Hi, I need you on the robot car kit for schools: a small Arduino car that pupils build, program and take apart again. It goes to a school distributor who reopens the price every year, so aim for 20 dollars ex works without cells, at 20,000 kits a year. It should follow our usual 19 mm black tape, stop for obstacles and look at least 80 degrees to each side without turning the car. It should also show simple faces or arrows and obey our 38 kHz infrared handset. Lanes are 200 mm wide and it has to turn round inside one. It runs indoors on tables, over printed mats up to 1 mm thick and up 4 degree ramps, at 0.1 m/s or better until the cells are nearly flat.

Built up, it has to fit a storage cubby of 170 x 140 x 140 mm, whichever way it's looking, and weigh under 500 g with cells. The controller must keep the Uno R3 pattern (68.6 x 53.3 mm, standard holes and strips), because the lesson books use it. Schools already own protected 18650 cells, 18.4 x 68 mm, 2200 mAh, and chargers for them. We use two for 7.4 V, and they must come out without dismantling the car. Reckon on 5 W on average and 3 hours a charge.

We're a circuit board maker with a few small moulding presses, and nothing over about 80 mm across fits in them. We solder and pack, and the pupils do the rest with small hand tools, so no glue and no soldering on their side.

---

## What the classroom asks of the car

The hardest demands are the 200 mm lane, the 170 mm cubby and the ramp. I size the drive for the full 500 g. On 4 degrees the slope pulls 0.5 x 9.81 x sin 4° = 0.34 N. With 0.15 N allowed for rolling drag, that is 0.49 N, or 0.49 x 21.5 / 2 = 5.3 mN m at each 43 mm wheel.

Forces elsewhere are small. A pupil holding a wheel still or lifting the car by its top is the roughest normal treatment. A fall off the table is rougher and isn't worked out: tables need a raised edge, as no sensor sees the drop when the car reverses, and a drop test is due.

## Turning in the lane, fitting the cubby

| Choice | Option | Result |
|---|---|---|
| Steering | Steered axle, 71 wheelbase, 45° lock | outer side runs 71 + 53 = 124 from the turning centre: a 248 circle, too wide |
| | **Two driven wheels, one axle** | turns about the axle's middle |
| Floor plan | One deck, everything in line | holder 39.6 + controller 53.3 + wheel bay 46.4 + head base 38 = 177, over 170 |
| | **Two stacked decks** | 120 across |
| Deck | Moulded plate | 120 doesn't fit an 80 mm press |
| | **Routed circuit board laminate** | our own trade, no mould |

The axle lies 19.5 ahead of the decks' centre, so the tail edge is 79.5 from the turning centre. The cells sit 48 behind the axle and keep the weight on the tail: 92 g x 48 mm is about five times the moment of the head, some 26 g at 34 mm.

The decks stand 40 apart, and the cells decide that. To leave toward the tail, an 18.4 cell must pass over the holder's 16.0 high side and under 1.8 high screw heads below the upper deck, which takes 36.2. A 35 post is too short; the 40 post leaves 3.8.

## Keeping the tyres on the floor

A ball caster at nose and tail stops the car from tipping either way. If both balls touched the floor, though, a ramp would lift the tyres. At the foot of a 4 degree ramp the floor rises 32 x tan 4° = 2.2 under the nose ball, which can rise only 0.6 in its cup.

The nose ball therefore hangs 2 above the floor and has 2.6 of room with its lift. The car rests on its tyres and tail ball. A second, taller cup would do this too, but it needs another mould with four slides. A 2 mm laminate shim over the tail cup does it with one cup design.

The price is low clearance at the tail, where the loaded ball stands only 1.5 out of its cup.

## Wheels and drives

An N20 gearmotor lies straight on the lower deck. Deck top at 16.5 plus half the 10 high motor puts the axle at 21.5, hence the 43 tyre. The motor is rated at 30 mN m against the 5.3 needed, and turns 100 rpm at 6 V.

The bridge loses about 1.6 V and programs cap the duty at 78 %. Full cells then give (8.4 − 1.6) x 0.78 = 5.3 V, under the motor's 6 V. At 6.0 V they give 3.4 V, about 57 rpm and 0.13 m/s. On full cells a wheel held still puts 5.3 V x 0.35 A = 1.9 W of heat into its motor, so the shield needs a cut-out, timed by test.

The wheel reaches 6.8 back over the gearbox, which keeps the car 106 wide over its tyres and puts the tyre's middle only 2.7 from the gearbox face, so the shaft hardly bends. The hub pushes onto the shaft's flat with three crush ribs and stops on a shoulder, without a screw. The tyre's bore is 0.45 smaller in radius than the rim and grips by stretch.

A moulded bracket holds each motor down. It also keys a small socket board, soldered to the motor by us, so that pupils pull on the bracket and not on the motor's tags.

## A head that looks sideways

A 9 g servo turns the ultrasonic sensor through 90 degrees each way. Standing upright under the sensor, on the same 10 high posts, it would stack 29.7 of servo below a 21.5 board. With the lead's arch on top, that comes to about 137 of the 140 allowed.

I hang it shaft down instead. The horn is fixed to the base, the case turns with the head, and the sensor board stands in front of the case. Taking 26 g at 40 mm and full speed (10.5 rad/s) in 0.05 s, it needs 0.026 x 0.04² x 210 = 9 mN m, against 50 rated.

Two bracket halves close round the servo with two screws. Cable ties hold the sensor board through its own corner holes.

## Tape, display and handset

Three reflective sensors sit 11 apart under the nose. Centred on 19 mm tape, the outer two have their middles 1.5 beyond its edges, with one lens of each still over the tape, so their thresholds need testing; if none serves, the sensors must stand further apart. Their faces are 3.9 above the floor, within their 0.2 to 15 range.

A 32 mm block of 8 x 8 dots faces forward between the decks. Its board has feet and a tab that enter slits in the decks, so it needs no screws. The infrared receiver stands at the front left of the upper deck.

## What each piece is made of

| Pieces | Material | Process | What it asks of the shape |
|---|---|---|---|
| Decks, caster shim | FR4 | drilled, routed | flat, rounded inner corners |
| Circuit boards | FR4 | etched, routed, soldered | the same |
| Hubs, motor brackets, head base, bracket halves | ABS | injection moulded | draft; 3° where mould halves shut on each other |
| Caster cups, seats | acetal | injection moulded | slides for the cup's windows |
| Tyres | natural rubber | pressed round a core | beads that stretch off the core |
| Posts | brass | bought | M3 at both ends |
| Balls | stainless steel | bought | 12 mm |
| Motors, servo, holder, connectors, fasteners | various | bought | standard faces |

At 20,000 a year, small moulds should pay, which the costing has to show. One motor bracket, one motor board and one caster cup each serve two places.

## Leads

A motor shield presses onto the controller and has a socket or header pins for every lead. Motor and battery leads rise through a slot at the left of the upper deck. The display's lead comes up behind the head, and the floor sensor's through a slot under the controller. The sensor and servo leads hang in free loops so that the head can pan.

## Building it and taking it apart

1. Balls and seats go into the cups; the casters go under the lower deck.
2. Motors, brackets, floor sensor, wheels, holder and long posts follow.
3. The display stands in the lower deck's slits.
4. The upper deck is built separately with controller, shield, receiver and head, then lowered on and screwed down with four screws.
5. Leads are plugged in and the cells slide in from the tail.

Three of the controller's four posts take a screw. At the fourth, a normal 5.3 head would foul the socket strip, and a small 4.4 head would clear it by less than 0.1. Charging needs no tools: the rear cell comes out first, then the front one.

## Check against the brief

| Target | Verdict |
|---|---|
| Turn in a 200 lane | met: about 82 from axle middle to the rear lead, a 164 circle |
| 170 x 140 x 140 | met: about 146 with the head at its worst angle, 120 wide, 121 high over the leads |
| Under 500 g | met by estimate, 420 g; to be weighed |
| 0.1 m/s | met: 0.13 on the flat at 6.0 V; up the ramp 0.13 x (1 − 5.3 / 69) = 0.12, with 69 mN m of stall torque at 3.4 V |
| 4° ramp | met: 2.2 needed at the nose, 2.6 there |
| 1 mm mats | met: 1.5 under the tail cup |
| 80° each side | to be tested: the servo turns 90, but the loose leads hang within the head's sweep; if they catch, their tie must move |
| 3 h at 5 W | met on new cells only: 2.2 Ah x 7.4 V / 5 W = 3.3 h; missed below 92 % of that capacity, so the buyer must tell the age of the schools' cells, or the 5 W must fall |
| Tape and obstacles | to be tested, above all the sensor's near range and low obstacles, as it looks from 92.6 up; if it misses them, a bumper switch is needed |
| Faces and arrows | met: 8 x 8 dots |
| Infrared handset | missed so far: both sockets are there, the receiver's lead is still to be added |
| Uno pattern, 18650 cells | met: 68.6 x 53.3, standard holes and strips; 18.7 bays for 18.4 cells |
| 80 mm presses | met: the largest moulding is about 45 |
| No glue or soldering by pupils | met: screws, nuts, plugs, push fits and ties |
| 20 dollars | not costed; served by laminate decks, shared mouldings and the shim; parts, moulds and packing must be priced before release |

Weak spots still open:

- The nose ball rides over an edge of about 2.8 (its 2.6 of room, and a little more because the tail sinks 0.6 onto its ball), but anything above 1.5 meets the tail cup and may stop the car. The buyer has to say how high his ramps' lips are; any above 1.5 need a bevel.
- Hard braking can rock it onto the nose ball, so programs must slow it gently.
- The front posts' holes leave only about 1.1 of laminate to the nearest edge; they should move toward the car's middle line, clear of the wheel notches.
- Taking the head apart means cutting its cable ties, so each rebuild needs new ones. The crush ribs and the screw holes in plastic also wear with reuse. The kit needs spare ties, and the buyer must name the number of rebuilds to test.
- There is no bumper, and the only stop is the shield's switch, which isn't drawn yet, nor are the boards' chips; both must be added.

design.py (build123d, millimetres) builds the pieces and their assembly, and ends with product, the parts list, where each made piece names the folder of its shop programs. Its other words: bodies: what moves as one, the first standing still; joins: how the copies of a body hold; joints: a tree, each at 0 in the pose drawn; rolls: how it runs on the floor; cables: drawn only; order: each copy with the way it comes from, and how far; show: about six seconds of the product at work; slack: loose by nature, but captive; along: threaded on before the wire is fixed; in_place: wound, tied or threaded where it sits; yearly: how many are made in a year; spec: the ratings, loads, sizes and flows of such a product; drives: what moves each axis; tools: tool points with their payload. Part 1 of 2:

FILE: design.py
"""Two-deck turtle robot car: two geared wheels, two ball casters and a panning ultrasonic head.

The nose points to -x and the robot's left side to -y."""
import math

from build123d import *
from build123d.topology import topo_explore_connected_faces


UP = (Align.CENTER, Align.CENTER, Align.MIN)
DOWN = (Align.CENTER, Align.CENTER, Align.MAX)
SIDES = (-1, 1)  # left, right
PCB = 1.6
DRAFT = 1
SLOPE = math.tan(math.radians(DRAFT))
SHUT_OFF = 3  # lean of the faces beside which a mould's halves shut on each other
SHUT_SLOPE = math.tan(math.radians(SHUT_OFF))
M3_HOLE, M2_HOLE, TAPPER_HOLE, PILOT = 3.2, 2.2, 2.4, 1.7
M3_HEAD = (5.3, 1.8)
NUT_M3 = (3, 5.5, 2.4)  # ISO 4032: thread, across flats, height
LOCK_NUT_M3, LOCK_NUT_M2 = (*NUT_M3, 1.6), (2, 4, 1.6, 0.6)  # ISO 10511, with the height of the nylon collar

# Decks and posts
DECK_D = 120
LONG_POST, SHORT_POST, POST_AF, POST_TAP = 40, 10, 4.7, 8
LOWER_Z = 14.9
LOWER_TOP = LOWER_Z + PCB
UPPER_Z = LOWER_TOP + LONG_POST
UPPER_TOP = UPPER_Z + PCB
TIER_Z = UPPER_TOP + SHORT_POST
LONG_POSTS = [(x, side * y) for x, y in ((-44.5, 36), (28.5, 47.5)) for side in SIDES]
NOTCH_X, NOTCH_Y = (-41.8, 4.6), 32.5
SIDE_SLOT_X, SIDE_SLOT_Y, SIDE_SLOT = 4.7, 46, (19, 9.6)
RIBBON_SLOT_X, RIBBON_SLOT = -16.5, (7.5, 17)
REAR_SLOT_X, REAR_SLOT = 16, (7.5, 20)  # under the controller, for the floor sensor's lead
FLOOR_SLOT_X, FLOOR_SLOT = -1, (8, 14)  # that lead's way through the lower deck

# Wheels
AXLE_X, WHEEL_Y = -19.5, 43.5
TYRE_R, TYRE_W, CROWN_W, SHOULDER_R, BEAD_R = 21.5, 19, 8, 19.8, 14.4
TREAD_N, TREAD_DEEP, TREAD_W, TREAD_SWEEP = 20, 0.9, 1.7, 3.4
HUB_R, HUB_W, HUB_WALL, HUB_EDGE = 18.4, 13.6, 1.6, 1
HUB_PAD_R, HUB_PAD, HUB_BOSS_R = 4, 0.5, 3.1
HUB_RIBS, HUB_RIB, HUB_RIB_H = 6, 1.1, 4.5  # ribs behind the hub's face
BORE_PLAY, CRUSH, CRUSH_R = 0.05, 0.1, 0.3  # play round the shaft, and how far three crush ribs stand into it
TYRE_GRIP = 0.45  # the tyre stretches by this on the rim; its bore is drawn as moulded and its tread doesn't grow

# N20 gearmotor: 12 x 10 face, 3 mm shaft with a flat at 2.5
MOTOR_W, MOTOR_H, GEARBOX_L, CAN_L, CAP_L, REAR_BOSS = 12, 10, 9, 13.8, 1.2, 1
SHAFT_D, SHAFT_FLAT, SHAFT_L, FLAT_L = 3, 2.5, 10, 9
GEAR_PLATES = [(0, 1), (5, 0.8), (8.2, 0.8)]  # depth behind the face, thickness
GEAR_PINS = [(-2.9, -2.2), (2.9, 2.2)]
MOTOR_TAGS = [(-3.5, 0), (3.5, 0)]
MOTOR_L = GEARBOX_L + CAN_L + CAP_L
MOTOR_Y = WHEEL_Y + HUB_W / 2 + HUB_PAD - SHAFT_L

# Socket board on each motor's tags, from the motor's axis
TAG_BOARD_X, TAG_BOARD_W, TAG_BOARD_T, TAG_HOLE = (-8, 14.2), 9.6, 1, 1.7
TAG_NOTCH, TAG_PLAY = (1.7, 1.4), 0.1  # a notch in each long edge for the bracket's key, and the board's play in the bracket

# Motor bracket: its feet stand on the deck, and four crush ribs in the tunnel's corners centre the can and hold it down
CLAMP_WALL, CLAMP_LIP, TUNNEL_H = 1.4, 1.2, MOTOR_H + 0.15
CLAMP_WALL_L = MOTOR_L + REAR_BOSS - TAG_PLAY
CLAMP_L = MOTOR_L + REAR_BOSS + TAG_BOARD_T + TAG_PLAY + CLAMP_LIP
CLAMP_MID = (CLAMP_L - CLAMP_LIP) / 2
CRADLE_Y, CRADLE_T, CRADLE_ANGLE = (GEARBOX_L + 0.6, 19), 1, 40  # the ribs push straight through the corners, so roof and walls aren't bent
CLAMP_EAR_X, CLAMP_EAR_Y, CLAMP_EAR_R, CLAMP_EAR_H, NUT_SEAT = 9.6, 14, 3.5, 9, 7  # ears with a hexagon pocket for each nut
CLAMP_SCREWS = [(AXLE_X + x, side * (MOTOR_Y - CLAMP_EAR_Y)) for side in SIDES for x in (-CLAMP_EAR_X, CLAMP_EAR_X)]

# Casters
CASTER_X = (-51.5, 51.5)
BALL_D, BALL_PLAY = 12, 0.15
BALL_LIFT = 0.6  # each ball rises this far to its seat
# The car rests on its tyres and its tail caster, which stands on a shim. The nose ball clears the floor by the shim's thickness,
# so that the tyres still bear over an edge of 2.8 and at the foot of a 5 degree ramp
SHIM_T = 2
CASTER_Z = (LOWER_Z, LOWER_Z - SHIM_T)
CUP_R, CUP_H, CUP_BORE_R = 7.8, 10.8, 6.25
CUP_LOBE_Y, CUP_LOBE_R, CUP_LOBE_H, CUP_TURN = 8.5, 2.4, 8, 45
CUP_WINDOW, CUP_WINDOW_Z = (2.5, 3.8), -4.3
SEAT_R, SEAT_BORE_R, SEAT_T = 6.7, 4.3, 1.6  # a ring that stops on a shoulder in the cup
SEAT_RIB, SEAT_RIB_R, SEAT_H = 1.2, (2.8, 5.4), 3.2  # its three ribs, on which the ball runs
SEAT_FLAT = 6  # from its axis to a flat on the rim, which keeps the gate's vestige off the cup
BALL_DROP = CASTER_Z[1] - BALL_D / 2
CASTER_SCREWS = [(x, side * CUP_LOBE_Y) for x in CASTER_X for side in SIDES]

# Battery: two protected 18650 cells in series
HOLDER_X, HOLDER_L, HOLDER_W, HOLDER_H, HOLDER_WALL, HOLDER_FOOT = 28.5, 76, 39.6, 17.5, 1.5, 2.2
CELL_D, CELL_L, CELL_PITCH, CELL_Z, CELL_STUD, CELL_CLIP = 18.4, 68, 19.2, 12.4, 1.5, 0.4
STRAP_W = 3
BAY_D = 18.7  # takes the largest 18650 cell of IEC 60086
HOLDER_HOLES = [(0, side * 22) for side in SIDES]  # between the cells
HOLDER_SEAT = 3  # top of the countersunk heads above the deck
HOLDER_NOTCH, HOLDER_NOTCH_X = (2, 3.2), 1.8  # where the leads leave the left end
FINGER_L, FINGER_DEEP = 24, 2.5
HOLDER_SCREWS = [(HOLDER_X + x, y) for x, y in HOLDER_HOLES]

# Head base
PAN_X = -39
BASE_OFFSET, BASE_L, BASE_W, BASE_T, BASE_HOLES = 3, 38, 34, 3, (32, 28)
RING_R, RING_WALL, RING_H = 12.2, 1.6, 10.9
HORN_SEAT, HORN_T, HORN_REACH, HORN_W, HORN_HUB_R, HORN_SCREW_Y, HORN_BOSS = 3.9, 1.5, 10, 4.6, 3.6, 7.6, 2
BASE_POSTS = [(PAN_X + BASE_OFFSET + a * BASE_HOLES[0] / 2, b * BASE_HOLES[1] / 2) for a in SIDES for b in SIDES]

# 9 g micro servo, from the back of its lugs; 20-tooth spline of 4.8
SERVO_L, SERVO_W, SERVO_LUGS, SERVO_LUG_T, SERVO_AXIS = 22.8, 12.2, 32.3, 2.5, 6.1
SERVO_TOP, SERVO_BOTTOM, SERVO_COLLAR, SERVO_LEAD = 6.8, 15.9, 4, 11.9
SPLINE_D, SPLINE_H, SPLINE_TEETH, HORN_WEB = 4.8, 3, 20, 1.2
SERVO_MID = SERVO_AXIS - SERVO_L / 2
SPLINE_TIP = SERVO_TOP + SERVO_COLLAR + SPLINE_H
SERVO_Z = TIER_Z + HORN_SEAT + HORN_WEB + SPLINE_TIP

# Head bracket, from the pan axis and the bracket's underside
LUG_Z = 1.9
HEAD_Z = SERVO_Z - SERVO_LUG_T - LUG_Z
BOX_FRONT, BOX_REAR = -22.9, 10.9  # the box's ends where they meet the cheek's leg and tip
BOX_Y, BOX_Z, BOX_HEEL = 8.6, 0.15, 2.5
SHELF_Z, SHELF_TOP, SHELF_Y = 9.5, 12.2, 14.2
CHEEK_IN, CHEEK_OUT, CHEEK_FRONT, CHEEK_KNEE = 12.5, 15, -25.9, (-11.5, 29.9)
EAR, EAR_R, EAR_HOLE, EAR_RIM = (-28, 26.9), 5.5, 7.4, 2.2
CHEEK_WINDOW = [(-16, 13.4), (-0.6, 13.4), (-10.5, 22.6), (-16, 22.6)]
HEAD_SCREWS = [(-19.7, 7.1), (8.6, 7.1)]
TIE_W, TIE_T, TIE_PITCH = 2.5, 1, 1

# Connectors: JST PH at 2.0, strips at 2.54 with 0.64 square pins
PH_PITCH, PH_H, PH_MOUTH, PH_BACK, PH_DEEP, PH_AXIS, PH_PROUD = 2, 5.5, 4.4, 1.6, 4.8, 2.7, 2.2
PITCH, PIN, PIN_HOLE, PIN_TAIL, PIN_L = 2.54, 0.64, 1, 1.2, 6
STRIP_W, STRIP_H, SPACER_H, JUMPER_H = 2.5, 8.5, 2.5, 14
PH_SLIT, PH_SLIT_EDGE = 0.7, 2.4  # two key slits in a socket's roof, and their distance from its sides
PH_PIN, CONTACT_GRIP = 0.5, 0.03  # how much a contact closes below its pin

# Controller: Arduino Uno R3 outline, holes and strips, from the corner by the jack. Parts are (x, y, turn).
UNO_CORNER = (47, -32.3)
UNO_OUTLINE = [(0, 0), (66.04, 0), (66.04, 2.54), (68.58, 5.08), (68.58, 37.85), (66.04, 40.39), (66.04, 51.82), (64.52, 53.34), (0, 53.34)]
UNO_HOLES = [(13.97, 2.54), (15.24, 50.8), (66.04, 35.56), (66.04, 7.62)]
UNO_STRIPS = {10: [(30.23, 50.8, 0)], 8: [(54.61, 50.8, 0), (36.83, 2.54, 0)], 6: [(57.15, 2.54, 0)]}
UNO_ICSP = [(18.8, 45, 180), (64.9, 27.9, -90)]  # pin 1 of each lies toward the digital strips
USB_AT, USB_L, USB_W, USB_H = (-5.1, 37.5, 0), 16, 12, 10.9  # USB type B
USB_LEGS = [(15, -1.25, 1), (15, 1.25, 1), (13, 1.25, 1), (13, -1.25, 1), (10.3, -6.02, 2.3), (10.3, 6.02, 2.3)]  # its standard pattern: shell legs 12.04 apart
JACK_AT, JACK_L, JACK_W, JACK_H = (-1.8, 7.9, 0), 13.4, 9, 10.8  # barrel jack 5.5 x 2.1, DC-005 pattern
JACK_LUGS = [(13.7, 0, 90), (7.7, 0, 90), (10.7, -4.7, 0)]  # centre pin, sleeve and switch
JACK_LUG, JACK_SLOT = (2.4, 0.4), (3, 1)
UNO_POSTS = [(UNO_CORNER[0] - v, UNO_CORNER[1] + u) for u, v in UNO_HOLES]

# Motor shield, from the same corner
SHIELD_X, SHIELD_Y = (1, 68.6), (0, 53.3)
PIN_FOOT = 0.5  # the pin strips' solder feet, which also keep the shield clear of the USB shell
SHIELD_Z = TIER_Z + PCB + STRIP_H + SPACER_H + PIN_FOOT
SHIELD_SOCKETS = {2: [*((SHIELD_X[0] + PH_MOUTH, 45.8 - 8.5 * k, -90) for k in range(4)), (SHIELD_X[0] + PH_MOUTH, 5.5, -90)],
                  3: [(39.8 + 10.6 * k, SHIELD_Y[1] - PH_MOUTH, 180) for k in range(3)],
                  4: [(28, SHIELD_Y[1] - PH_MOUTH, 180)],
                  5: [(47.3, PH_MOUTH, 0)]}
SHIELD_PINS, SHIELD_PIN_GRID = (60.9, 20.6, 0), (5, 3)
RADIO_SOCKET = (61.5, 36, 90)

# Ultrasonic board, from its middle; the cans stand on its underside
SONAR_L, SONAR_W, SONAR_Z, SONAR_HOLES = 49.5, 21.5, 92.6, (44, 15.6)
SONAR_CANS, SONAR_CAN_D, SONAR_CAN_H, SONAR_MESH_D = [(-13.2, 0, 0), (13.2, 0, 0)], 16, 12, 12.6
SONAR_LEGS = [(-5, 0, 1), (5, 0, 1)]
SONAR_SOCKET = (0, SONAR_W / 2 - PH_MOUTH, 180)

# LED matrix, 1088AS pattern. Its board fills the gap between the decks: two feet stand in slits of the lower one, and a tab enters a slit of the upper one
MATRIX_X, MATRIX_SIZE, MATRIX_T, DOT_PITCH, DOT_D, MASK_T = -48.8, 32, 7.2, 4, 3, 0.2
BLOCK_FOOT, BLOCK_RELIEF = 2, 0.8
MATRIX_TAB, TAB_L, SLIT_W = 7.4, PCB - 0.1, PCB + 0.3
MATRIX_FOOT, MATRIX_FOOT_Y = 4, 12
MATRIX_LEGS = [(side * 12, side * (k - 3.5) * PITCH, 0.9) for side in SIDES for k in range(8)]  # pins 1 to 16, anticlockwise on its face
MATRIX_PINS = (0, 17.4, 0)

# Infrared board
IR_AT, IR_L, IR_W, IR_HOLE_X = (-28.1, -33.3), 23.2, 12, -1.2
IR_RECEIVER, IR_SOCKET = (-7, 0, -90), (IR_L / 2 - PH_MOUTH, 0, 90)
IR_SCREW = (IR_AT[0] + IR_HOLE_X, IR_AT[1])

# Floor sensor board, face down under the nose on two nuts
FLOOR_X, FLOOR_L, FLOOR_W = -26.5, 34, 38
FLOOR_Z = LOWER_Z - NUT_M3[2]
FLOOR_HOLES = [(4.5, side * 10.5) for side in SIDES]
# Three TCRT5000, which read from 0.2 to 15 and best at 2.5; their faces are 3.9 above the floor. The middle one is turned, so that no emitter lies beside another's detector
SENSOR_L, SENSOR_W, SENSOR_H, SENSOR_PITCH = 10.2, 5.8, 7, 11
FLOOR_SENSORS = [(-6, k * SENSOR_PITCH, 90 if k else -90) for k in (-1, 0, 1)]
FLOOR_LEGS = [(2.75, 1.27, 1), (2.75, -1.27, 1), (-2.75, -1.27, 1), (-2.75, 1.27, 1)]  # anode and cathode at the end with the cut corners, then emitter and collector
FLOOR_PEGS = [(0, -1.9, 2.5), (0, 1.9, 2.5), (-4.65, -2.45, 1)]  # two clips and the keying pin
FLOOR_SOCKET = (FLOOR_L / 2 - PH_MOUTH, 0, 90)
FLOOR_SCREWS = [(FLOOR_X + x, y) for x, y in FLOOR_HOLES]

# The motor board's socket opens toward the tail
TAG_SOCKET = (TAG_BOARD_X[1] - PH_MOUTH, 0, 90)


def grid(columns, rows=1, pitch=PITCH):
    return [((i - (columns - 1) / 2) * pitch, (j - (rows - 1) / 2) * pitch) for j in range(rows) for i in range(columns)]


def strip_legs(columns, rows=1):
    return [(x, y, PIN_HOLE) for x, y in grid(columns, rows)]


def on_top(part, thickness=PCB):
    x, y, turn = part
    return Pos(x, y, thickness) * Rot(0, 0, turn)


def underneath(part):
    x, y, turn = part
    return Pos(x, y, 0) * Rot(0, 0, turn) * Rot(180, 0, 0)


def leg_holes(legs, *parts):
    """The holes (x, y, diameter) that a board needs for the legs of these parts."""
    return [(*tuple((on_top(part) * Pos(x, y)).position)[:2], d) for part in parts for x, y, d in legs]


def sized(points, d):
    return [(x, y, d) for x, y in points]


def board(outline, holes, thickness=PCB):
    with BuildPart() as bare:
        extrude(outline, amount=thickness, dir=(0, 0, 1))
        with BuildSketch():
            for x, y, d in holes:
                with Locations((x, y)):
                    Circle(d / 2)
        extrude(amount=thickness, mode=Mode.SUBTRACT)
    return bare.part


def rounded_outline(length, width, radius, centre=(0, 0)):
    with BuildSketch() as outline:
        with Locations(centre):
            RectangleRounded(length, width, radius)
    return outline.sketch


def inside_corners(part, low, high=None):
    """The hollow edges that lie at one height, or between two."""
    edges = part.edges().filter_by_position(Axis.Z, low - 0.01, (low if high is None else high) + 0.01)
    return [edge for edge in edges if len(topo_explore_connected_faces(edge)) == 2 and edge.is_interior]


# ---------------------------------------------------------------- boards

def make_lower_deck():
    with BuildSketch() as outline:
        Circle(DECK_D / 2)
        with Locations(*[(sum(NOTCH_X) / 2, side * (NOTCH_Y + DECK_D / 2)) for side in SIDES]):
            Rectangle(NOTCH_X[1] - NOTCH_X[0], DECK_D, mode=Mode.SUBTRACT)
        fillet([v for v in outline.vertices() if round(v.X, 2) in NOTCH_X], 1)
        with Locations((FLOOR_SLOT_X, 0)):
            RectangleRounded(*FLOOR_SLOT, 2, mode=Mode.SUBTRACT)
        with Locations(*[(MATRIX_X + PCB / 2, side * MATRIX_FOOT_Y) for side in SIDES]):
            SlotCenterToCenter(MATRIX_FOOT, SLIT_W, rotation=90, mode=Mode.SUBTRACT)
    return board(outline.sketch, sized(LONG_POSTS + HOLDER_SCREWS + FLOOR_SCREWS, M3_HOLE) + sized(CLAMP_SCREWS, M2_HOLE) + sized(CASTER_SCREWS, TAPPER_HOLE))


def make_upper_deck():
    with BuildSketch() as outline:
        Circle(DECK_D / 2)
        with Locations((MATRIX_X + PCB / 2, 0)):
            SlotCenterToCenter(MATRIX_TAB - 0.6, SLIT_W, rotation=90, mode=Mode.SUBTRACT)
        with Locations(*[(SIDE_SLOT_X, side * SIDE_SLOT_Y) for side in SIDES]):
            RectangleRounded(*SIDE_SLOT, 2, mode=Mode.SUBTRACT)
        for x, slot in ((RIBBON_SLOT_X, RIBBON_SLOT), (REAR_SLOT_X, REAR_SLOT)):
            with Locations((x, 0)):
                RectangleRounded(*slot, 2, mode=Mode.SUBTRACT)
        with Locations((IR_AT[0] + IR_RECEIVER[0], IR_AT[1])):  # room for the receiver's legs
            SlotCenterToCenter(2 * PITCH, 2.4, rotation=90, mode=Mode.SUBTRACT)
    return board(outline.sketch, sized(LONG_POSTS + BASE_POSTS + UNO_POSTS + [IR_SCREW], M3_HOLE))


def make_caster_shim():
    return board(rounded_outline(2 * CUP_R, 2 * (CUP_LOBE_Y + 3), CUP_R - 1), sized([(0, side * CUP_LOBE_Y) for side in SIDES], TAPPER_HOLE), SHIM_T)


def make_controller():
    with BuildSketch() as outline:
        Polygon(*UNO_OUTLINE, align=None)
        fillet(outline.vertices(), 1)
        with Locations(*[on_top(JACK_AT, 0) * on_top(lug, 0) for lug in JACK_LUGS]):
            SlotOverall(*JACK_SLOT, mode=Mode.SUBTRACT)
    holes = sized(UNO_HOLES, M3_HOLE) + leg_holes(USB_LEGS, USB_AT) + leg_holes(strip_legs(3, 2), *UNO_ICSP)
    for pins, parts in UNO_STRIPS.items():
        holes += leg_holes(strip_legs(pins), *parts)
    return board(outline.sketch, holes)


def make_shield():
    outline = rounded_outline(SHIELD_X[1] - SHIELD_X[0], SHIELD_Y[1] - SHIELD_Y[0], 2, (sum(SHIELD_X) / 2, sum(SHIELD_Y) / 2))
    return board(outline, leg_holes(strip_legs(*SHIELD_PIN_GRID), SHIELD_PINS) + leg_holes(strip_legs(4), RADIO_SOCKET))


def make_ultrasonic_board():
    corners = [(a * SONAR_HOLES[0] / 2, b * SONAR_HOLES[1] / 2) for a in SIDES for b in SIDES]
    return board(rounded_outline(SONAR_L, SONAR_W, 2.5), sized(corners, M3_HOLE) + leg_holes(SONAR_LEGS, *SONAR_CANS))


def make_matrix_board():
    tabs = [(0, 1, MATRIX_TAB), *((side * MATRIX_FOOT_Y, -1, MATRIX_FOOT) for side in SIDES)]
    with BuildSketch() as outline:
        RectangleRounded(MATRIX_SIZE, LONG_POST, 0.5)
        for x, end, width in tabs:
            with Locations((x, end * LONG_POST / 2)):
                Rectangle(width, 2 * TAB_L)
                with GridLocations(width + 1, 0, 2, 1):  # the router's relief beside each tab
                    Circle(0.5, mode=Mode.SUBTRACT)
        ends = outline.vertices().group_by(Axis.Y)
        chamfer(ends[0] + ends[-1], 0.5)
    return board(outline.sketch, MATRIX_LEGS + leg_holes(strip_legs(4), MATRIX_PINS))


def make_infrared_board():
    return board(rounded_outline(IR_L, IR_W, 1.5), [(IR_HOLE_X, 0, M3_HOLE)] + leg_holes(strip_legs(3), IR_RECEIVER))


def make_floor_sensor_board():
    with BuildSketch() as outline:
        Rectangle(FLOOR_L, FLOOR_W)
        chamfer(outline.vertices().group_by(Axis.X)[0], 6)
        fillet(outline.vertices(), 2)
    return board(outline.sketch, sized(FLOOR_HOLES, M3_HOLE) + leg_holes(FLOOR_LEGS + FLOOR_PEGS, *FLOOR_SENSORS))


def make_motor_board():
    with BuildSketch() as outline:
        with Locations((sum(TAG_BOARD_X) / 2, 0)):
            RectangleRounded(TAG_BOARD_X[1] - TAG_BOARD_X[0], TAG_BOARD_W, 0.6)
        with GridLocations(0, TAG_BOARD_W, 1, 2):
            RectangleRounded(TAG_NOTCH[0], 2 * TAG_NOTCH[1], 0.5, mode=Mode.SUBTRACT)
    return board(outline.sketch, sized(MOTOR_TAGS, TAG_HOLE), TAG_BOARD_T)


# ---------------------------------------------------------------- wheels

def rim_points(rim_r):
    """The hub's rim as (radius, z), from its open side to its face; the tyre's inside has the same line."""
    face_r = rim_r - HUB_W * SLOPE * 0.6
    return [(rim_r, -HUB_W / 2), (face_r, HUB_W / 2 - HUB_EDGE), (face_r - HUB_EDGE, HUB_W / 2)]


def make_hub():
    face, back = HUB_W / 2, HUB_W / 2 - HUB_WALL
    front, boss_end = face + HUB_PAD, face + HUB_PAD - FLAT_L  # the boss stops on the shoulder at the end of the shaft's flat
    bore_r, flat = SHAFT_D / 2 + BORE_PLAY, SHAFT_FLAT - SHAFT_D / 2
    with BuildPart() as hub:
        with BuildSketch(Plane.XZ):
            Polygon((0, front), (0, boss_end), (HUB_BOSS_R, boss_end), (HUB_BOSS_R + 0.1, back), (HUB_R - HUB_WALL - 0.8, back), (HUB_R - HUB_WALL - 0.2, back - 0.6),
                    (HUB_R - HUB_WALL, -face), *rim_points(HUB_R), (13.2, face), (12.9, face - 0.3), (12.3, face - 0.3), (12, face),
                    (HUB_PAD_R + HUB_PAD, face), (HUB_PAD_R, front), align=None)
        revolve(axis=Axis.Z)
        with BuildSketch(Plane.XY.offset(back)):
            with PolarLocations((HUB_BOSS_R + HUB_R - HUB_WALL) / 2, HUB_RIBS):
                Rectangle(HUB_R - HUB_WALL - HUB_BOSS_R + 1, HUB_RIB)
        extrude(amount=-HUB_RIB_H, taper=0.6)
        fillet(inside_corners(hub.part, 0, back), 0.4)
        with BuildSketch(Plane.XY.offset(boss_end)):  # D bore for the N20 shaft
            Circle(bore_r)
            with Locations((0, flat + BORE_PLAY)):
                Rectangle(SHAFT_D, SHAFT_D, align=(Align.CENTER, Align.MIN), mode=Mode.SUBTRACT)
            with PolarLocations(SHAFT_D / 2 - CRUSH + CRUSH_R, 2, start_angle=210, angular_range=240):
                Circle(CRUSH_R, mode=Mode.SUBTRACT)
            with Locations((0, flat - CRUSH + CRUSH_R)):
                Circle(CRUSH_R, mode=Mode.SUBTRACT)
        extrude(amount=FLAT_L, mode=Mode.SUBTRACT)
        with BuildPart(mode=Mode.SUBTRACT):  # lead-in, slight on the flat so that the stop keeps its face
            with Locations((0, 0, boss_end)):
                Cone(bore_r + 0.4, bore_r - 0.8, 1.2, align=UP)
            split(bisect_by=Plane((0, flat + 2 * BORE_PLAY, boss_end), z_dir=(0, -1, -0.3)))
        with BuildSketch(Plane.XY.offset(front)):  # the nick beside the bore, 1 wide
            with Locations((0, -2.8)):
                SlotOverall(4.4, 1, rotation=90)
        extrude(amount=-1, mode=Mode.SUBTRACT)
    return hub.part


def tyre_section(crown_r, shoulder_r, half):
    """A cross-section from the axis out to a crown with round shoulders."""
    with BuildSketch(Plane.XZ) as section:
        with BuildLine():
            Polyline((shoulder_r, half), (0, half), (0, -half), (shoulder_r, -half))
            Line((crown_r, -CROWN_W / 2), (crown_r, CROWN_W / 2))
            for side in SIDES:
                TangentArc((crown_r, side * CROWN_W / 2), (shoulder_r, side * half), tangent=(0, side))
        make_face()
    return section.sketch


def tread_groove(side):
    """One groove: straight in from the shoulder, then swept toward the middle."""
    knee, edge = 5.5, TYRE_W / 2 + 1
    line = [(0, edge), (-0.3, knee), (-TREAD_SWEEP, 0.3)]
    with BuildPart() as groove:
        with BuildSketch(Plane.YZ.offset(BEAD_R)):
            Polygon(*[(t + TREAD_W / 2, side * z) for t, z in line], *[(t - TREAD_W / 2, side * (z + 0.5)) for t, z in line[::-1]], align=None)
        extrude(amount=TYRE_R - BEAD_R + 1, dir=(1, 0, 0))
        revolve(tyre_section(TYRE_R - TREAD_DEEP, SHOULDER_R - 2.8 * TREAD_DEEP, edge + 1), Axis.Z, mode=Mode.SUBTRACT)
    return groove.part


def make_tyre():
    grooves = {side: tread_groove(side) for side in SIDES}
    with BuildPart() as tyre:
        revolve(tyre_section(TYRE_R, SHOULDER_R, TYRE_W / 2), Axis.Z)
        with BuildSketch(Plane.XZ):  # the beads wrap over both edges of the hub
            Polygon((0, -TYRE_W / 2), (BEAD_R + 0.3, -TYRE_W / 2), (BEAD_R, 0.3 - TYRE_W / 2), (BEAD_R, -HUB_W / 2), *rim_points(HUB_R - TYRE_GRIP),
                    (BEAD_R, HUB_W / 2), (BEAD_R, TYRE_W / 2 - 0.3), (BEAD_R + 0.3, TYRE_W / 2), (0, TYRE_W / 2), align=None)
        revolve(axis=Axis.Z, mode=Mode.SUBTRACT)
        for side, groove in grooves.items():
            with PolarLocations(0, TREAD_N, start_angle=side * 90 / TREAD_N):
                add(groove, mode=Mode.SUBTRACT)
    return tyre.part


# ---------------------------------------------------------------- motor bracket and casters

def motor_tunnel():
    """The room under the motor bracket, open to both sides where the socket board passes: y runs from the gearbox's face toward the motor's tags."""
    half = MOTOR_W / 2 + 0.1
    with BuildPart() as tunnel:
        with BuildSketch(Plane.XZ.offset(CLAMP_LIP + 1)) as section:
            Polygon((-half - 0.1, 0), (half + 0.1, 0), (half, TUNNEL_H), (-half, TUNNEL_H), align=None)
            fillet(section.vertices().group_by(Axis.Y)[-1], 0.6)
        extrude(amount=-CLAMP_L - CLAMP_LIP - 2)
        with BuildSketch(Plane.YZ):
            Polygon((CLAMP_WALL_L - TUNNEL_H * SHUT_SLOPE, 0), (CLAMP_L + 1, 0), (CLAMP_L + 1, TUNNEL_H), (CLAMP_WALL_L, TUNNEL_H), align=None)
        extrude(amount=MOTOR_W, both=True)
    return tunnel.part


def motor_bracket_length():
    """The room between the motor bracket's two ends, which lean out toward its feet."""
    with BuildPart() as length:
        with BuildSketch(Plane.YZ):
            with Locations((CLAMP_MID, 0)):
                Trapezoid(CLAMP_L + CLAMP_LIP + 2 * TUNNEL_H * SHUT_SLOPE, 2 * TUNNEL_H, 90 - SHUT_OFF, align=(Align.CENTER, Align.MIN))
        extrude(amount=2 * MOTOR_W, both=True)
    return length.part


def motor_bracket_block():
    with BuildPart() as block:
        with BuildSketch():
            with Locations((0, CLAMP_MID)):
                Rectangle(MOTOR_W + 2 * CLAMP_WALL + 0.3, CLAMP_L + CLAMP_LIP + 1.5)
        extrude(amount=TUNNEL_H + CLAMP_WALL, taper=0.6)
        fillet(block.edges().group_by(Axis.Z)[-1].filter_by(Axis.Y), 1)
        with BuildSketch():
            with Locations((0, CLAMP_EAR_Y)):
                SlotCenterToCenter(2 * CLAMP_EAR_X, 2 * CLAMP_EAR_R)
        extrude(amount=CLAMP_EAR_H, taper=DRAFT)
        fillet(inside_corners(block.part, 0, CLAMP_EAR_H - 1), 0.7)
    return block.part


def cradle_ribs():
    """Round-edged ribs across both upper corners of the tunnel, drawn before the can crushes them; the first pair also stops the gearbox's back plate."""
    with BuildPart() as ribs:
        for side in SIDES:
            out = Vector(side * math.cos(math.radians(CRADLE_ANGLE)), 0, math.sin(math.radians(CRADLE_ANGLE)))
            for y in CRADLE_Y:
                with BuildSketch(Plane(Vector(0, y, MOTOR_H / 2) + out * (MOTOR_W / 2 - CRUSH), out, out.cross(Vector(0, 1, 0)))):
                    SlotOverall(5, CRADLE_T, align=(Align.MIN, Align.CENTER))
                extrude(amount=5, both=True)
        Box(MOTOR_W + CLAMP_WALL, 2 * CLAMP_L, TUNNEL_H + CLAMP_WALL / 4, align=UP, mode=Mode.INTERSECT)
    return ribs.part


def make_motor_bracket():
    ears = [(side * CLAMP_EAR_X, CLAMP_EAR_Y) for side in SIDES]
    hook = CLAMP_L - CLAMP_LIP
    with BuildPart() as bracket:
        add(motor_bracket_block())
        add(motor_tunnel(), mode=Mode.SUBTRACT)
        add(cradle_ribs())
        with BuildSketch(Plane.XY.offset(TUNNEL_H + 0.1)):  # lip in front of the gearbox, 0.5 clear of the hub's boss
            with Locations((0, -0.1)):
                Rectangle(MOTOR_W + 0.6, 2 * CLAMP_LIP, align=(Align.CENTER, Align.MAX))
        extrude(amount=MOTOR_H / 2 + HUB_BOSS_R + 0.5 - TUNNEL_H - 0.1)
        with BuildSketch(Plane.XY.offset(TUNNEL_H)):  # hook behind the socket board
            with Locations((0, hook)):
                Rectangle(MOTOR_W - 1, 2 * CLAMP_LIP, align=(Align.CENTER, Align.MIN))
        extrude(amount=-2.8)
        chamfer(bracket.edges().filter_by(Axis.X).filter_by_position(Axis.Y, hook - 0.01, hook + 0.01).sort_by(Axis.Z)[0], 0.4)
        with BuildSketch(Plane.XZ.offset(-hook)) as key:  # key in the board's notch: it takes the plug's push and pull off the motor's tags
            with Locations((0, TUNNEL_H)):
                Rectangle(TAG_NOTCH[0] - 2 * TAG_PLAY, TAG_NOTCH[1] + 0.2, align=(Align.CENTER, Align.MAX))
            chamfer(key.vertices().group_by(Axis.Y)[0], 0.3)
        extrude(amount=hook - MOTOR_L - 0.3)
        add(motor_bracket_length(), mode=Mode.INTERSECT)
        with BuildSketch(Plane.XY.offset(NUT_SEAT)):  # pockets for ISO 10511 M2 nuts
            with Locations(*ears):
                RegularPolygon(LOCK_NUT_M2[1] / 2 + 0.05, 6, major_radius=False, rotation=30)
        extrude(amount=CLAMP_EAR_H - NUT_SEAT, taper=-DRAFT, mode=Mode.SUBTRACT)
        with Locations(*[(x, y, NUT_SEAT) for x, y in ears]):
            Hole(M2_HOLE / 2, NUT_SEAT)
    return bracket.part


def caster_block():
    with BuildPart() as block:
        with BuildSketch():
            Circle(CUP_R)
        extrude(amount=-CUP_H, taper=0.6)
        fillet(block.edges().group_by(Axis.Z)[0], 2)
        with BuildSketch():
            SlotCenterToCenter(2 * CUP_LOBE_Y, 2 * CUP_LOBE_R, rotation=CUP_TURN)
        extrude(amount=-CUP_LOBE_H, taper=DRAFT)
        fillet(inside_corners(block.part, -CUP_LOBE_H, 0), 0.5)
    return block.part


def caster_socket():
    """The ball's room: a stepped bore from above that closes to a lip narrower than the ball."""
    socket_r = BALL_D / 2 + BALL_PLAY
    with BuildPart() as socket:
        with BuildSketch(Plane.XZ):
            with BuildLine():
                Polyline((socket_r, -BALL_DROP), (CUP_BORE_R, -SEAT_T), (SEAT_R - SEAT_T * SLOPE * 0.6, -SEAT_T), (SEAT_R, 0), (0, 0), (0, -BALL_DROP - socket_r))
                CenterArc((0, -BALL_DROP), socket_r, -90, 90)
            make_face()
        revolve(axis=Axis.Z)
    return socket.part


def make_caster_cup():
    with BuildPart() as cup:
        add(caster_block())
        add(caster_socket(), mode=Mode.SUBTRACT)
        with PolarLocations(CUP_R - 1, 4):
            with Locations((0, 0, CUP_WINDOW_Z)):
                Box(3, *CUP_WINDOW, mode=Mode.SUBTRACT)
        with PolarLocations(CUP_LOBE_Y, 2, start_angle=CUP_TURN):
            Hole(PILOT / 2, CUP_LOBE_H - 1.2)
    return cup.part


def make_caster_seat():
    with BuildPart() as seat:
        with BuildSketch():
            Circle(SEAT_R + 0.02)
            with Locations((SEAT_FLAT, 0)):
                Rectangle(SEAT_R, 2 * SEAT_R, align=(Align.MIN, Align.CENTER), mode=Mode.SUBTRACT)
        extrude(amount=-SEAT_T, taper=0.6)
        chamfer(seat.edges().group_by(Axis.Z)[0], 0.2)
        Hole(SEAT_BORE_R, SEAT_T)
        with BuildSketch():
            with PolarLocations(sum(SEAT_RIB_R) / 2, 3):
                Rectangle(SEAT_RIB_R[1] - SEAT_RIB_R[0], SEAT_RIB)
        extrude(amount=-SEAT_H, taper=DRAFT)
        with Locations((0, 0, BALL_LIFT - BALL_DROP)):
            Sphere(BALL_D / 2 + 0.03, mode=Mode.SUBTRACT)
    return seat.part


# ---------------------------------------------------------------- head

def horn_outline(play=0.0):
    with BuildSketch() as outline:
        SlotOverall(2 * HORN_REACH + 2 * play, HORN_W + 2 * play, rotation=90)
        Circle(HORN_HUB_R + play)
    return outline.sketch


def make_head_base():
    pocket = horn_outline(0.1)
    with BuildPart() as base:
        with BuildSketch():
            with Locations((BASE_OFFSET, 0)):
                RectangleRounded(BASE_L, BASE_W, 3)
        extrude(amount=BASE_T, taper=DRAFT)
        fillet(base.edges().group_by(Axis.Z)[-1], 0.6)
        with BuildSketch(Plane.XZ):
            lean = (RING_H - BASE_T) * SLOPE
            Polygon((RING_R - RING_WALL - lean, BASE_T), (RING_R + lean, BASE_T), (RING_R, RING_H), (RING_R - RING_WALL, RING_H), align=None)
        revolve(axis=Axis.Z)
        fillet(inside_corners(base.part, BASE_T), 0.6)
        with BuildSketch(Plane.XY.offset(BASE_T)):  # seat and side walls that key the horn
            Rectangle(HORN_W + 2.8, 2 * RING_R)
            Circle(HORN_HUB_R + 1.4)
            Circle(RING_R - RING_WALL / 2, mode=Mode.INTERSECT)
        extrude(amount=HORN_SEAT + 1 - BASE_T)
        extrude(Plane.XY.offset(HORN_SEAT) * pocket, amount=1, mode=Mode.SUBTRACT)
        with Locations((0, -HORN_SCREW_Y), (0, HORN_SCREW_Y)):  # bosses that bury the screws' points
            Cone(2.3, 2.4, HORN_BOSS, align=DOWN)
        with Locations((0, 0, HORN_SEAT)):
            Hole(2.5, HORN_SEAT)
            with Locations((0, -HORN_SCREW_Y), (0, HORN_SCREW_Y)):
                Hole(PILOT / 2, HORN_SEAT + HORN_BOSS)
        with Locations(*[(x - PAN_X, y, BASE_T) for x, y in BASE_POSTS]):
            Hole(M3_HOLE / 2, BASE_T)
    return base.part


def side_plane(y):
    """A plane across the head at y whose sketch coordinates are x and z."""
    return Plane.XZ.offset(-y)


def bracket_block(side):
    """The servo box and the shelf of one bracket half, drafted along y, before the pockets. Both ends and the underside lean by the shut-off angle."""
    with BuildPart() as block:
        with BuildSketch(Plane.YZ):
            corners = [(0, BOX_Z - BOX_Y * SHUT_SLOPE), (BOX_Y, BOX_Z), (BOX_Y, SHELF_Z), (SHELF_Y, SHELF_Z + (SHELF_Y - BOX_Y) * SLOPE), (SHELF_Y, SHELF_TOP + SHELF_Y * SLOPE), (0, SHELF_TOP)]
            Polygon(*[(side * y, z) for y, z in corners], align=None)
        extrude(amount=2 * abs(BOX_FRONT), both=True)
        with BuildSketch():
            corners = [(BOX_FRONT, 0), (BOX_REAR, 0), (BOX_REAR, CHEEK_OUT), (BOX_FRONT, CHEEK_OUT)]
            Polygon(*[(x + (CHEEK_IN - y) * SHUT_SLOPE, side * y) for x, y in corners], align=None)
        extrude(amount=2 * SHELF_TOP, both=True, mode=Mode.INTERSECT)
        fillet(block.edges().sort_by_distance((BOX_REAR, side * BOX_Y / 2, 0))[0], BOX_HEEL)
    return block.part


def bracket_half(side, screw_hole):
    with BuildPart() as half:
        add(bracket_block(side))
        with BuildSketch(side_plane(side * CHEEK_IN)) as cheek:
            leg = BOX_FRONT + 0.6
            Polygon((BOX_REAR, SHELF_TOP - 0.4), (BOX_REAR, SHELF_TOP + 0.4), CHEEK_KNEE, (EAR[0] + 0.8, EAR[1] + EAR_R - 0.1), EAR, (CHEEK_FRONT, EAR[1]), (CHEEK_FRONT, 0.4),
                    (BOX_FRONT, 0.4), (BOX_FRONT, SHELF_Z + 0.4), (leg, SHELF_Z + 0.4), (leg, SHELF_TOP - 0.4), align=None)
            fillet(cheek.vertices().sort_by_distance((*CHEEK_KNEE, 0))[0], 4)
            with Locations(EAR):
                Circle(EAR_R)
            with BuildSketch(mode=Mode.SUBTRACT) as window:
                Polygon(*CHEEK_WINDOW, align=None)
                fillet(window.vertices(), 0.8)
        extrude(amount=CHEEK_OUT - CHEEK_IN, dir=(0, side, 0))
        with BuildSketch(side_plane(side * BOX_Y)):  # rib under the shelf
            with Locations((-1.5, SHELF_Z + 0.2)):
                Circle(1.7)
        extrude(amount=side * -4.4, taper=2)
        with BuildSketch(side_plane(0)):  # pocket for the servo's case and slot for its lugs
            with Locations((SERVO_MID, SHELF_TOP / 2)):
                Rectangle(SERVO_L + 0.2, SHELF_TOP + 4)
            with Locations((SERVO_MID, LUG_Z + SERVO_LUG_T / 2)):
                Rectangle(SERVO_LUGS + 6, SERVO_LUG_T + 0.15)
        extrude(amount=side * -SERVO_W / 2, taper=0.6, mode=Mode.SUBTRACT)
        with BuildSketch(side_plane(0)):
            with Locations(*HEAD_SCREWS):
                Circle(screw_hole / 2 + 0.1)
        extrude(amount=side * -BOX_Y, taper=0.6, mode=Mode.SUBTRACT)
    return half.part


def pivot_core():
    """The hollow of the left ear's pin, from the cheek's inner face."""
    with BuildPart() as core:
        with Locations(side_plane(-CHEEK_IN)):
            with Locations(EAR):
                Cone(1.4, 1.2, CHEEK_OUT - CHEEK_IN + 2.6, align=UP)
    return core.part


def make_left_bracket():
    with BuildPart() as bracket:
        add(bracket_half(-1, TAPPER_HOLE))
        with Locations(side_plane(-CHEEK_OUT)):  # stepped pivot pin for a tilt stage
            with Locations(EAR):
                Cone(4.6, 4.5, 1.2, align=UP)
                Cone(2.6, 2.5, 4.2, align=UP)
        chamfer(bracket.edges().group_by(Axis.Y)[0], 0.4)
        add(pivot_core(), mode=Mode.SUBTRACT)
    return bracket.part


def arm_outline(inset):
    """The shape of a servo arm on the right ear."""
    big, small, reach = EAR_R - 0.2 - inset, 2.8 - inset, 14.5
    lean = math.asin((big - small) / reach)
    with BuildSketch() as outline:
        with Locations(EAR):
            Circle(big)
            with Locations((reach, 0)):
                Circle(small)
            flank = [(big * math.sin(lean), big * math.cos(lean)), (reach + small * math.sin(lean), small * math.cos(lean))]
            Polygon(*[(x, -z) for x, z in flank], *flank[::-1], align=None)
    return outline.sketch


def make_right_bracket():
    rim, pocket = side_plane(CHEEK_OUT) * arm_outline(0), side_plane(CHEEK_OUT + EAR_RIM) * arm_outline(1.2)
    with BuildPart() as bracket:
        add(bracket_half(1, PILOT))
        extrude(rim, amount=-EAR_RIM, taper=2)
        extrude(pocket, amount=EAR_RIM, taper=2, mode=Mode.SUBTRACT)
        with BuildSketch(side_plane(CHEEK_OUT)):
            with Locations(EAR):
                Circle(EAR_HOLE / 2)
                with Locations((7, 0), (11, 0)):
                    Circle(1)
        extrude(amount=CHEEK_OUT - CHEEK_IN, dir=(0, -1, 0), mode=Mode.SUBTRACT)
    return bracket.part


def cable_tie(side, rim):
    """A tie over one ear, through two holes of the ultrasonic board and back in at the cheek's window."""
    along, across = Vector(1, 0, 0), Vector(0, side, 0)
    y, front = SONAR_HOLES[0] / 2, CHEEK_FRONT - PCB - TIE_T / 2
    high, low = (SONAR_Z - HEAD_Z + way * (SONAR_HOLES[1] / 2 - 0.3) for way in (1, -1))
    outer, inner, top = CHEEK_OUT + rim + TIE_T / 2 + 0.1, CHEEK_IN - TIE_T / 2, 30.7
    path = [(-15.2, 15.2, top + 1.6, along), (-15.5, outer + 0.1, top + 0.2, along), (-17, outer + 0.2, 25, along), (-19.5, 19.6, 20.6, along + across), (-23.6, y - 0.2, high + 0.2, across),
            (CHEEK_FRONT, y, high, across), (front + 0.7, y, high, across), (front + 0.2, y, high - 0.3, across), (front, y, high - 1.1, across),
            (front, y, low + 1.1, across), (front + 0.2, y, low + 0.3, across), (front + 0.7, y, low, across), (CHEEK_FRONT, y, low, across),
            (-23.6, y - 0.4, low + 0.8, across), (-17.5, 18, 8, across - along), (-14, 15.9, 12.6, -along), (-13.6, 15, 16.5, -along), (-13.6, 12.6, 21, -along),
            (-13.8, inner, 23, -along), (-15, inner, top - 0.4, -along), (-15.2, inner + 0.9, top + 1.6, -along)]
    points = [Vector(x, side * y, z) for x, y, z, _ in path]
    with BuildPart() as tie:
        for k, point in enumerate(points):
            heading = sum(((b - a).normalized() for a, b in zip(points[max(k - 1, 0):k + 1], points[max(k, 1):k + 2])), Vector()).normalized()
            wide = path[k][3] - heading * path[k][3].dot(heading)
            with BuildSketch(Plane(point, wide, heading)):
                Rectangle(TIE_W, TIE_T)
        loft(ruled=True)
        for a, b in zip(points[13:16], points[14:17]):  # ratchet teeth, where the strap turns its inside out
            for step in range(1, int((b - a).length / TIE_PITCH) + 1):
                heading, share = (b - a).normalized(), (step - 0.5) * TIE_PITCH / (b - a).length
                wide = path[points.index(a)][3] * (1 - share) + path[points.index(b)][3] * share
                with Locations(Plane(a + (b - a) * share, wide - heading * wide.dot(heading), heading)):
                    with Locations((0, -side * TIE_T / 2)):
                        Box(TIE_W - 0.8, 0.7, TIE_PITCH / 2, mode=Mode.SUBTRACT)
        with Locations((-15.4, side * (13.9 + 0.8 * rim), top + 0.1)):  # ratchet head and cut tail
            Box(3.8, 4.2, 3.2, align=UP)
            Box(TIE_W - 0.2, TIE_T, 4.6, align=UP)
    return tie.part


def make_left_tie():
    return cable_tie(-1, 0)


def make_right_tie():
    return cable_tie(1, EAR_RIM)


def make_lead_tie():
    with BuildPart() as tie:
        Cylinder(4.2, TIE_W, rotation=(0, 90, 0))
        with Locations((0, 5, 0)):
            Box(4, 3.4, 4.2)
        Cylinder(4.2 - TIE_T, 6, rotation=(0, 90, 0), mode=Mode.SUBTRACT)
    return tie.part


# ---------------------------------------------------------------- bought drives

def toothed(radius, teeth, depth):
    with BuildSketch() as wheel:
        steps = [(0, depth), (0.3, 0), (0.5, 0), (0.8, depth)]
        turns = [(2 * math.pi * (k + f) / teeth, radius - less) for k in range(teeth) for f, less in steps]
        Polygon(*[(r * math.cos(a), r * math.sin(a)) for a, r in turns], align=None)
    return wheel.sketch


def motor_section():
    with BuildSketch() as section:
        Circle(MOTOR_W / 2)
        Rectangle(MOTOR_W + 1, MOTOR_H, mode=Mode.INTERSECT)
    return section.sketch


def make_gearbox_frame():
    with BuildPart() as frame:
        for depth, thickness in GEAR_PLATES:
            with BuildSketch(Plane.XY.offset(-depth)):
                RectangleRounded(MOTOR_W, MOTOR_H, 0.6)
            extrude(amount=-thickness)
        with Locations((4.4, -3.4), (-4.4, 3.4)):
            Cylinder(1.2, GEARBOX_L, align=DOWN)
        Cylinder(1.95, 0.6, align=UP)
        Cylinder(SHAFT_D / 2 + 0.03, 2 * sum(GEAR_PLATES[1]), mode=Mode.SUBTRACT)
        with Locations((-4.5, 0), (4.5, 0)):  # M1.6, unused
            Hole(0.8, GEAR_PLATES[0][1])
        with Locations(*GEAR_PINS):
            Hole(0.4, GEARBOX_L)
    return frame.part


def make_gearbox_gears():
    with BuildPart() as gears:
        with Locations(*GEAR_PINS):
            Cylinder(0.4, GEARBOX_L, align=DOWN)
        for pin, depth, radius, teeth, width in [(0, 1.2, 0.9, 9, 2), (0, 3.2, 2, 20, 0.8), (0, 6, 1.2, 12, 1), (0, 7, 2.4, 26, 0.9), (1, 4, 2, 20, 0.8), (1, 6, 2.6, 28, 0.9)]:
            extrude(Pos(*GEAR_PINS[pin], -depth) * toothed(radius, teeth, 0.35), amount=width, dir=(0, 0, -1))
    return gears.part


def make_motor_can():
    section = Pos(0, 0, -GEARBOX_L) * motor_section()
    with BuildPart() as can:
        extrude(section, amount=CAN_L, dir=(0, 0, -1))
        with Locations(*[(a * 1.8, b * MOTOR_H / 2, -GEARBOX_L - CAN_L / 2) for a in SIDES for b in SIDES]):  # dents that hold the magnets
            Box(0.8, 0.6, 6, mode=Mode.SUBTRACT)
    return can.part


def make_motor_cap():
    section = Pos(0, 0, CAP_L - MOTOR_L) * motor_section()
    with BuildPart() as cap:
        extrude(section, amount=CAP_L, dir=(0, 0, -1))
        with Locations((0, 0, -MOTOR_L)):
            Cylinder(2.5, REAR_BOSS, align=DOWN)
            with Locations(*MOTOR_TAGS):
                Box(0.4, 1.6, 3, align=DOWN)
    return cap.part


def make_motor_shaft():
    gear = Pos(0, 0, -1.3) * toothed(2.7, 28, 0.35)
    with BuildPart() as shaft:
        with Locations((0, 0, SHAFT_L)):
            Cylinder(SHAFT_D / 2, SHAFT_L + sum(GEAR_PLATES[1]) - 0.1, align=DOWN)
        chamfer(shaft.edges().group_by(Axis.Z)[-1], 0.2)
        with Locations((0, SHAFT_FLAT, SHAFT_L)):
            Box(SHAFT_D, SHAFT_D, FLAT_L, align=DOWN, mode=Mode.SUBTRACT)
        extrude(gear, amount=1.7, dir=(0, 0, -1))
    return shaft.part

def make_servo_case():
    with BuildPart() as case:
        with BuildSketch(Plane.XY.offset(-SERVO_BOTTOM)):
            with Locations((SERVO_MID, 0)):
                RectangleRounded(SERVO_L, SERVO_W, 0.6)
        extrude(amount=SERVO_BOTTOM + SERVO_TOP)
        for z in (-2, 4.5 - SERVO_BOTTOM):  # seams between lid, middle and floor
            with BuildSketch(Plane.XY.offset(z)):
                with Locations((SERVO_MID, 0)):
                    Rectangle(SERVO_L + 1, SERVO_W + 1)
                    Rectangle(SERVO_L - 0.5, SERVO_W - 0.5, mode=Mode.SUBTRACT)
            extrude(amount=0.25, mode=Mode.SUBTRACT)
        with BuildSketch():
            with Locations((SERVO_MID, 0)):
                RectangleRounded(SERVO_LUGS, SERVO_W, 1)
                with GridLocations(27.8, 0, 2, 1):
                    Circle(1, mode=Mode.SUBTRACT)
        extrude(amount=SERVO_LUG_T)
        with Locations((0, 0, SERVO_TOP)):
            Cylinder(5.8, SERVO_COLLAR, align=UP)
            with Locations((-6.6, 0)):
                Cylinder(2.8, SERVO_COLLAR, align=UP)
        with Locations((0, 0, SERVO_TOP + SERVO_COLLAR)):
            Hole(SPLINE_D / 2 + 0.05, 4)
        with Locations((SERVO_MID, 0, -SERVO_BOTTOM)):  # heads of the four case screws
            with GridLocations(SERVO_L - 3.4, SERVO_W - 3.4, 2, 2):
                Cylinder(1.1, 0.8, mode=Mode.SUBTRACT)
        with Locations((SERVO_AXIS, 0, -SERVO_LEAD)):
            Box(2, 3.9, 1.7, mode=Mode.SUBTRACT)
    return case.part


def make_servo_output():
    spline = Pos(0, 0, SPLINE_TIP) * toothed(SPLINE_D / 2, SPLINE_TEETH, 0.25)
    with BuildPart() as output:
        with Locations((0, 0, SPLINE_TIP - SPLINE_H + 0.2)):
            Cylinder(SPLINE_D / 2, 4.1, align=DOWN)
        extrude(spline, amount=SPLINE_H, dir=(0, 0, -1))
        with Locations((0, 0, SPLINE_TIP)):
            Hole(1, 4.5)
    return output.part


def make_servo_horn():
    arms, spline = Pos(0, 0, SPLINE_TIP + HORN_WEB) * horn_outline(), Pos(0, 0, SPLINE_TIP) * toothed(SPLINE_D / 2 + 0.02, SPLINE_TEETH, 0.25)
    with BuildPart() as horn:
        extrude(arms, amount=HORN_T, dir=(0, 0, -1))
        with Locations((0, 0, SPLINE_TIP + HORN_WEB)):
            Cylinder(HORN_HUB_R, HORN_WEB + SPLINE_H - 0.5, align=DOWN)
            Hole(M2_HOLE / 2, HORN_WEB)
            with Locations((0, -HORN_SCREW_Y), (0, HORN_SCREW_Y)):
                Hole(1.2, HORN_T)
        extrude(spline, amount=SPLINE_H, dir=(0, 0, -1), mode=Mode.SUBTRACT)
    return horn.part


# ---------------------------------------------------------------- battery

def make_battery_holder():
    inside = HOLDER_L - 2 * HOLDER_WALL
    with BuildPart() as tray:
        with Locations((0, 0, HOLDER_FOOT)):
            Box(HOLDER_W, HOLDER_L, HOLDER_H, align=UP)
        fillet(tray.edges().filter_by(Axis.Y).group_by(Axis.Z)[-1], 3)
        fillet(tray.edges().filter_by(Axis.Y).group_by(Axis.Z)[0], 1)
        with Locations(*HOLDER_HOLES):
            Box(CELL_PITCH + 9, 9, HOLDER_FOOT, align=UP)
        with Locations(*[(side * CELL_PITCH / 2, 0, CELL_Z + (BAY_D - CELL_D) / 2) for side in SIDES]):
            Cylinder(BAY_D / 2, inside, rotation=(90, 0, 0), mode=Mode.SUBTRACT)
            Box(CELL_D - 2 * CELL_CLIP, inside, CELL_D, align=UP, mode=Mode.SUBTRACT)
        with Locations((0, 0, CELL_Z + 3.6)):
            Box(HOLDER_W, inside, HOLDER_H, align=UP, mode=Mode.SUBTRACT)
        with Locations((0, inside / 2 - 0.5, CELL_Z)):  # notch for the strap
            Box(CELL_PITCH, 1, STRAP_W + 1, mode=Mode.SUBTRACT)
        with BuildSketch(Plane.YZ):  # room for fingers
            with Locations((0, CELL_Z + 3.6)):
                Trapezoid(FINGER_L, FINGER_DEEP, 45, rotation=180, align=(Align.CENTER, Align.MIN))
        extrude(amount=HOLDER_W, both=True, mode=Mode.SUBTRACT)
        with Locations((0, -inside / 2, HOLDER_FOOT + 0.8)):  # the leads' way from the contacts
            Box(CELL_PITCH + 2, 3, 5, align=(Align.CENTER, Align.MIN, Align.MIN), mode=Mode.SUBTRACT)
        with Locations(*[(side * HOLDER_NOTCH_X, -HOLDER_L / 2, HOLDER_FOOT) for side in SIDES]):
            Box(HOLDER_NOTCH[0], 3 * HOLDER_WALL, HOLDER_NOTCH[1], align=UP, mode=Mode.SUBTRACT)
        for side in SIDES:  # sunk seats of the contact rivets
            with Locations(Plane((0, side * HOLDER_L / 2, CELL_Z), (1, 0, 0), (0, side, 0))):
                with GridLocations(CELL_PITCH, 0, 2, 1):
                    CounterBoreHole(1.3, 3.8, 0.6, HOLDER_WALL)
        with Locations(*[(x, y, HOLDER_SEAT) for x, y in HOLDER_HOLES]):
            CounterSinkHole(M3_HOLE / 2, 3.36, HOLDER_SEAT, counter_sink_angle=90)
            Cylinder(3.4, HOLDER_H, align=UP, mode=Mode.SUBTRACT)
    return tray.part


def make_battery_contacts():
    """For each cell a riveted stud at its plus end and a conical spring, drawn pressed, at its minus end; a strap puts the cells in series."""
    wall = HOLDER_L / 2 - HOLDER_WALL
    fitted = 2 * wall - CELL_L - CELL_STUD - 0.4
    coil = Helix(fitted / 3, fitted - 0.4, 4.6, center=(0, 0, 0.7), cone_angle=-42)
    with BuildPart() as spring:
        with BuildSketch(Plane(coil @ 0, z_dir=coil % 0)):
            RegularPolygon(0.37, 8)
        sweep(path=coil, is_frenet=True)
    with BuildPart() as contacts:
        for cell in SIDES:
            for end in SIDES:
                with Locations(Plane((cell * CELL_PITCH / 2, end * wall, CELL_Z), (1, 0, 0), (0, -end, 0))):
                    Cylinder(5.4, 0.4, align=UP)
                    Cylinder(1.3, HOLDER_WALL, align=DOWN)
                    with Locations((0, 0, 0.6 - HOLDER_WALL)):
                        Cone(1.7, 2.2, 0.7, align=DOWN)
                        Cylinder(0.9, 0.7, align=DOWN, mode=Mode.SUBTRACT)
                        with PolarLocations(2, 6):  # the rivet is split into six petals
                            Box(1.2, 0.5, 0.7, align=DOWN, mode=Mode.SUBTRACT)
                    if cell != end:
                        Cylinder(2.8, CELL_STUD, align=UP)
                    else:
                        add(spring.part)
        with Locations((0, wall - 0.2, CELL_Z)):
            Box(CELL_PITCH, 0.4, STRAP_W)
    return contacts.part


def make_cell():
    with BuildPart() as cell:
        Cylinder(CELL_D / 2, CELL_L - 1.2, align=UP)
        chamfer(cell.edges().filter_by(GeomType.CIRCLE), 0.45)
        Cylinder(3.3, CELL_L, align=UP)
    return cell.part


# ---------------------------------------------------------------- bought parts on the boards

def legs(points, through=PCB):
    """Round leads from a part's underside through its board."""
    with BuildPart() as leads:
        for x, y, hole in points:
            with Locations((x, y)):
                Cylinder(hole / 2 - 0.1, through + PIN_TAIL, align=DOWN)
    return leads.part


def ph_width(pins):
    return PH_PITCH * (pins - 1) + 5.9


def make_ph_socket(pins):
    """JST PH surface-mount socket; its mouth faces -y."""
    width = ph_width(pins)
    with BuildPart() as socket:
        with Locations((0, (PH_BACK - PH_MOUTH) / 2)):
            Box(width, PH_MOUTH + PH_BACK, PH_H, align=UP)
        with BuildSketch(Plane.YZ.offset(-width / 2), Plane.YZ.offset(width / 2 - 0.9)):  # cheeks beside the tails
            Polygon((PH_BACK, 0), (3.2, 0), (3.2, 2.6), (PH_BACK, 3.8), align=None)
        extrude(amount=0.9)
        with Locations((0, PH_DEEP / 2 - PH_MOUTH, PH_AXIS)):
            Box(width - 2, PH_DEEP, 3.8, mode=Mode.SUBTRACT)
        with Locations(*[(side * (width / 2 - PH_SLIT_EDGE), -PH_MOUTH, PH_H) for side in SIDES]):  # key slits
            Box(PH_SLIT, 7, 2, mode=Mode.SUBTRACT)
        with Locations(*[(side * width / 2, 0, PH_H - 1.6) for side in SIDES]):
            Box(0.6, 2 * PH_MOUTH, 0.6, mode=Mode.SUBTRACT)
        with Locations(*grid(pins, pitch=PH_PITCH)):
            with Locations((0, PH_DEEP - PH_MOUTH - 1.7, PH_AXIS)):
                Box(PH_PIN, 3.4, PH_PIN)
            with Locations((0, PH_BACK + 0.25)):
                Box(0.5, 0.5, PH_AXIS + 0.25, align=UP)
            with Locations((0, PH_BACK + 1.2)):
                Box(0.5, 2.4, 0.4, align=UP)
    return socket.part


def make_ph_plug(pins):
    """JST PHR plug, drawn where it sits in its socket."""
    width = ph_width(pins)
    with BuildPart() as plug:
        with Locations((0, (PH_DEEP - PH_PROUD) / 2 - PH_MOUTH, PH_AXIS)):
            Box(width - 2, PH_DEEP + PH_PROUD, 3.8)
        with Locations((0, -PH_MOUTH - PH_PROUD + 0.5, PH_AXIS + 0.2)):
            Box(width - 1.2, 1, 4.6)
        with Locations(*[(side * (width / 2 - PH_SLIT_EDGE), 0.5 - PH_MOUTH, PH_AXIS + 2.2) for side in SIDES]):  # keys
            Box(PH_SLIT - 0.2, 4.4, 0.7)
        with Locations(*grid(pins, pitch=PH_PITCH)):
            with Locations((0, PH_DEEP - PH_MOUTH - 1.9, PH_AXIS)):
                Box(PH_PIN - CONTACT_GRIP, 3.8, PH_PIN - CONTACT_GRIP, mode=Mode.SUBTRACT)
            with Locations((0, -PH_MOUTH - PH_PROUD, PH_AXIS)):
                Box(1.5, 3, 1.7, mode=Mode.SUBTRACT)
    return plug.part


def make_socket_strip(pins):
    with BuildPart() as strip:
        Box(pins * PITCH, STRIP_W, STRIP_H, align=UP)
        with Locations(*[(x, y, STRIP_H) for x, y in grid(pins)]):
            Box(PIN - CONTACT_GRIP, PIN - CONTACT_GRIP, PIN_L + 0.5, align=DOWN, mode=Mode.SUBTRACT)
            Box(1.4, 1.4, 0.5, align=DOWN, mode=Mode.SUBTRACT)
        add(legs(strip_legs(pins)))
    return strip.part


def make_header_base(columns, rows=1):
    with BuildPart() as base:
        Box(columns * PITCH, rows * PITCH, SPACER_H, align=UP)
        with Locations(*grid(columns + 1, rows + 1)):
            Box(0.7, 0.7, SPACER_H, rotation=(0, 0, 45), align=UP, mode=Mode.SUBTRACT)
        with Locations(*grid(columns, rows)):
            Box(PIN, PIN, SPACER_H, align=UP, mode=Mode.SUBTRACT)
    return base.part
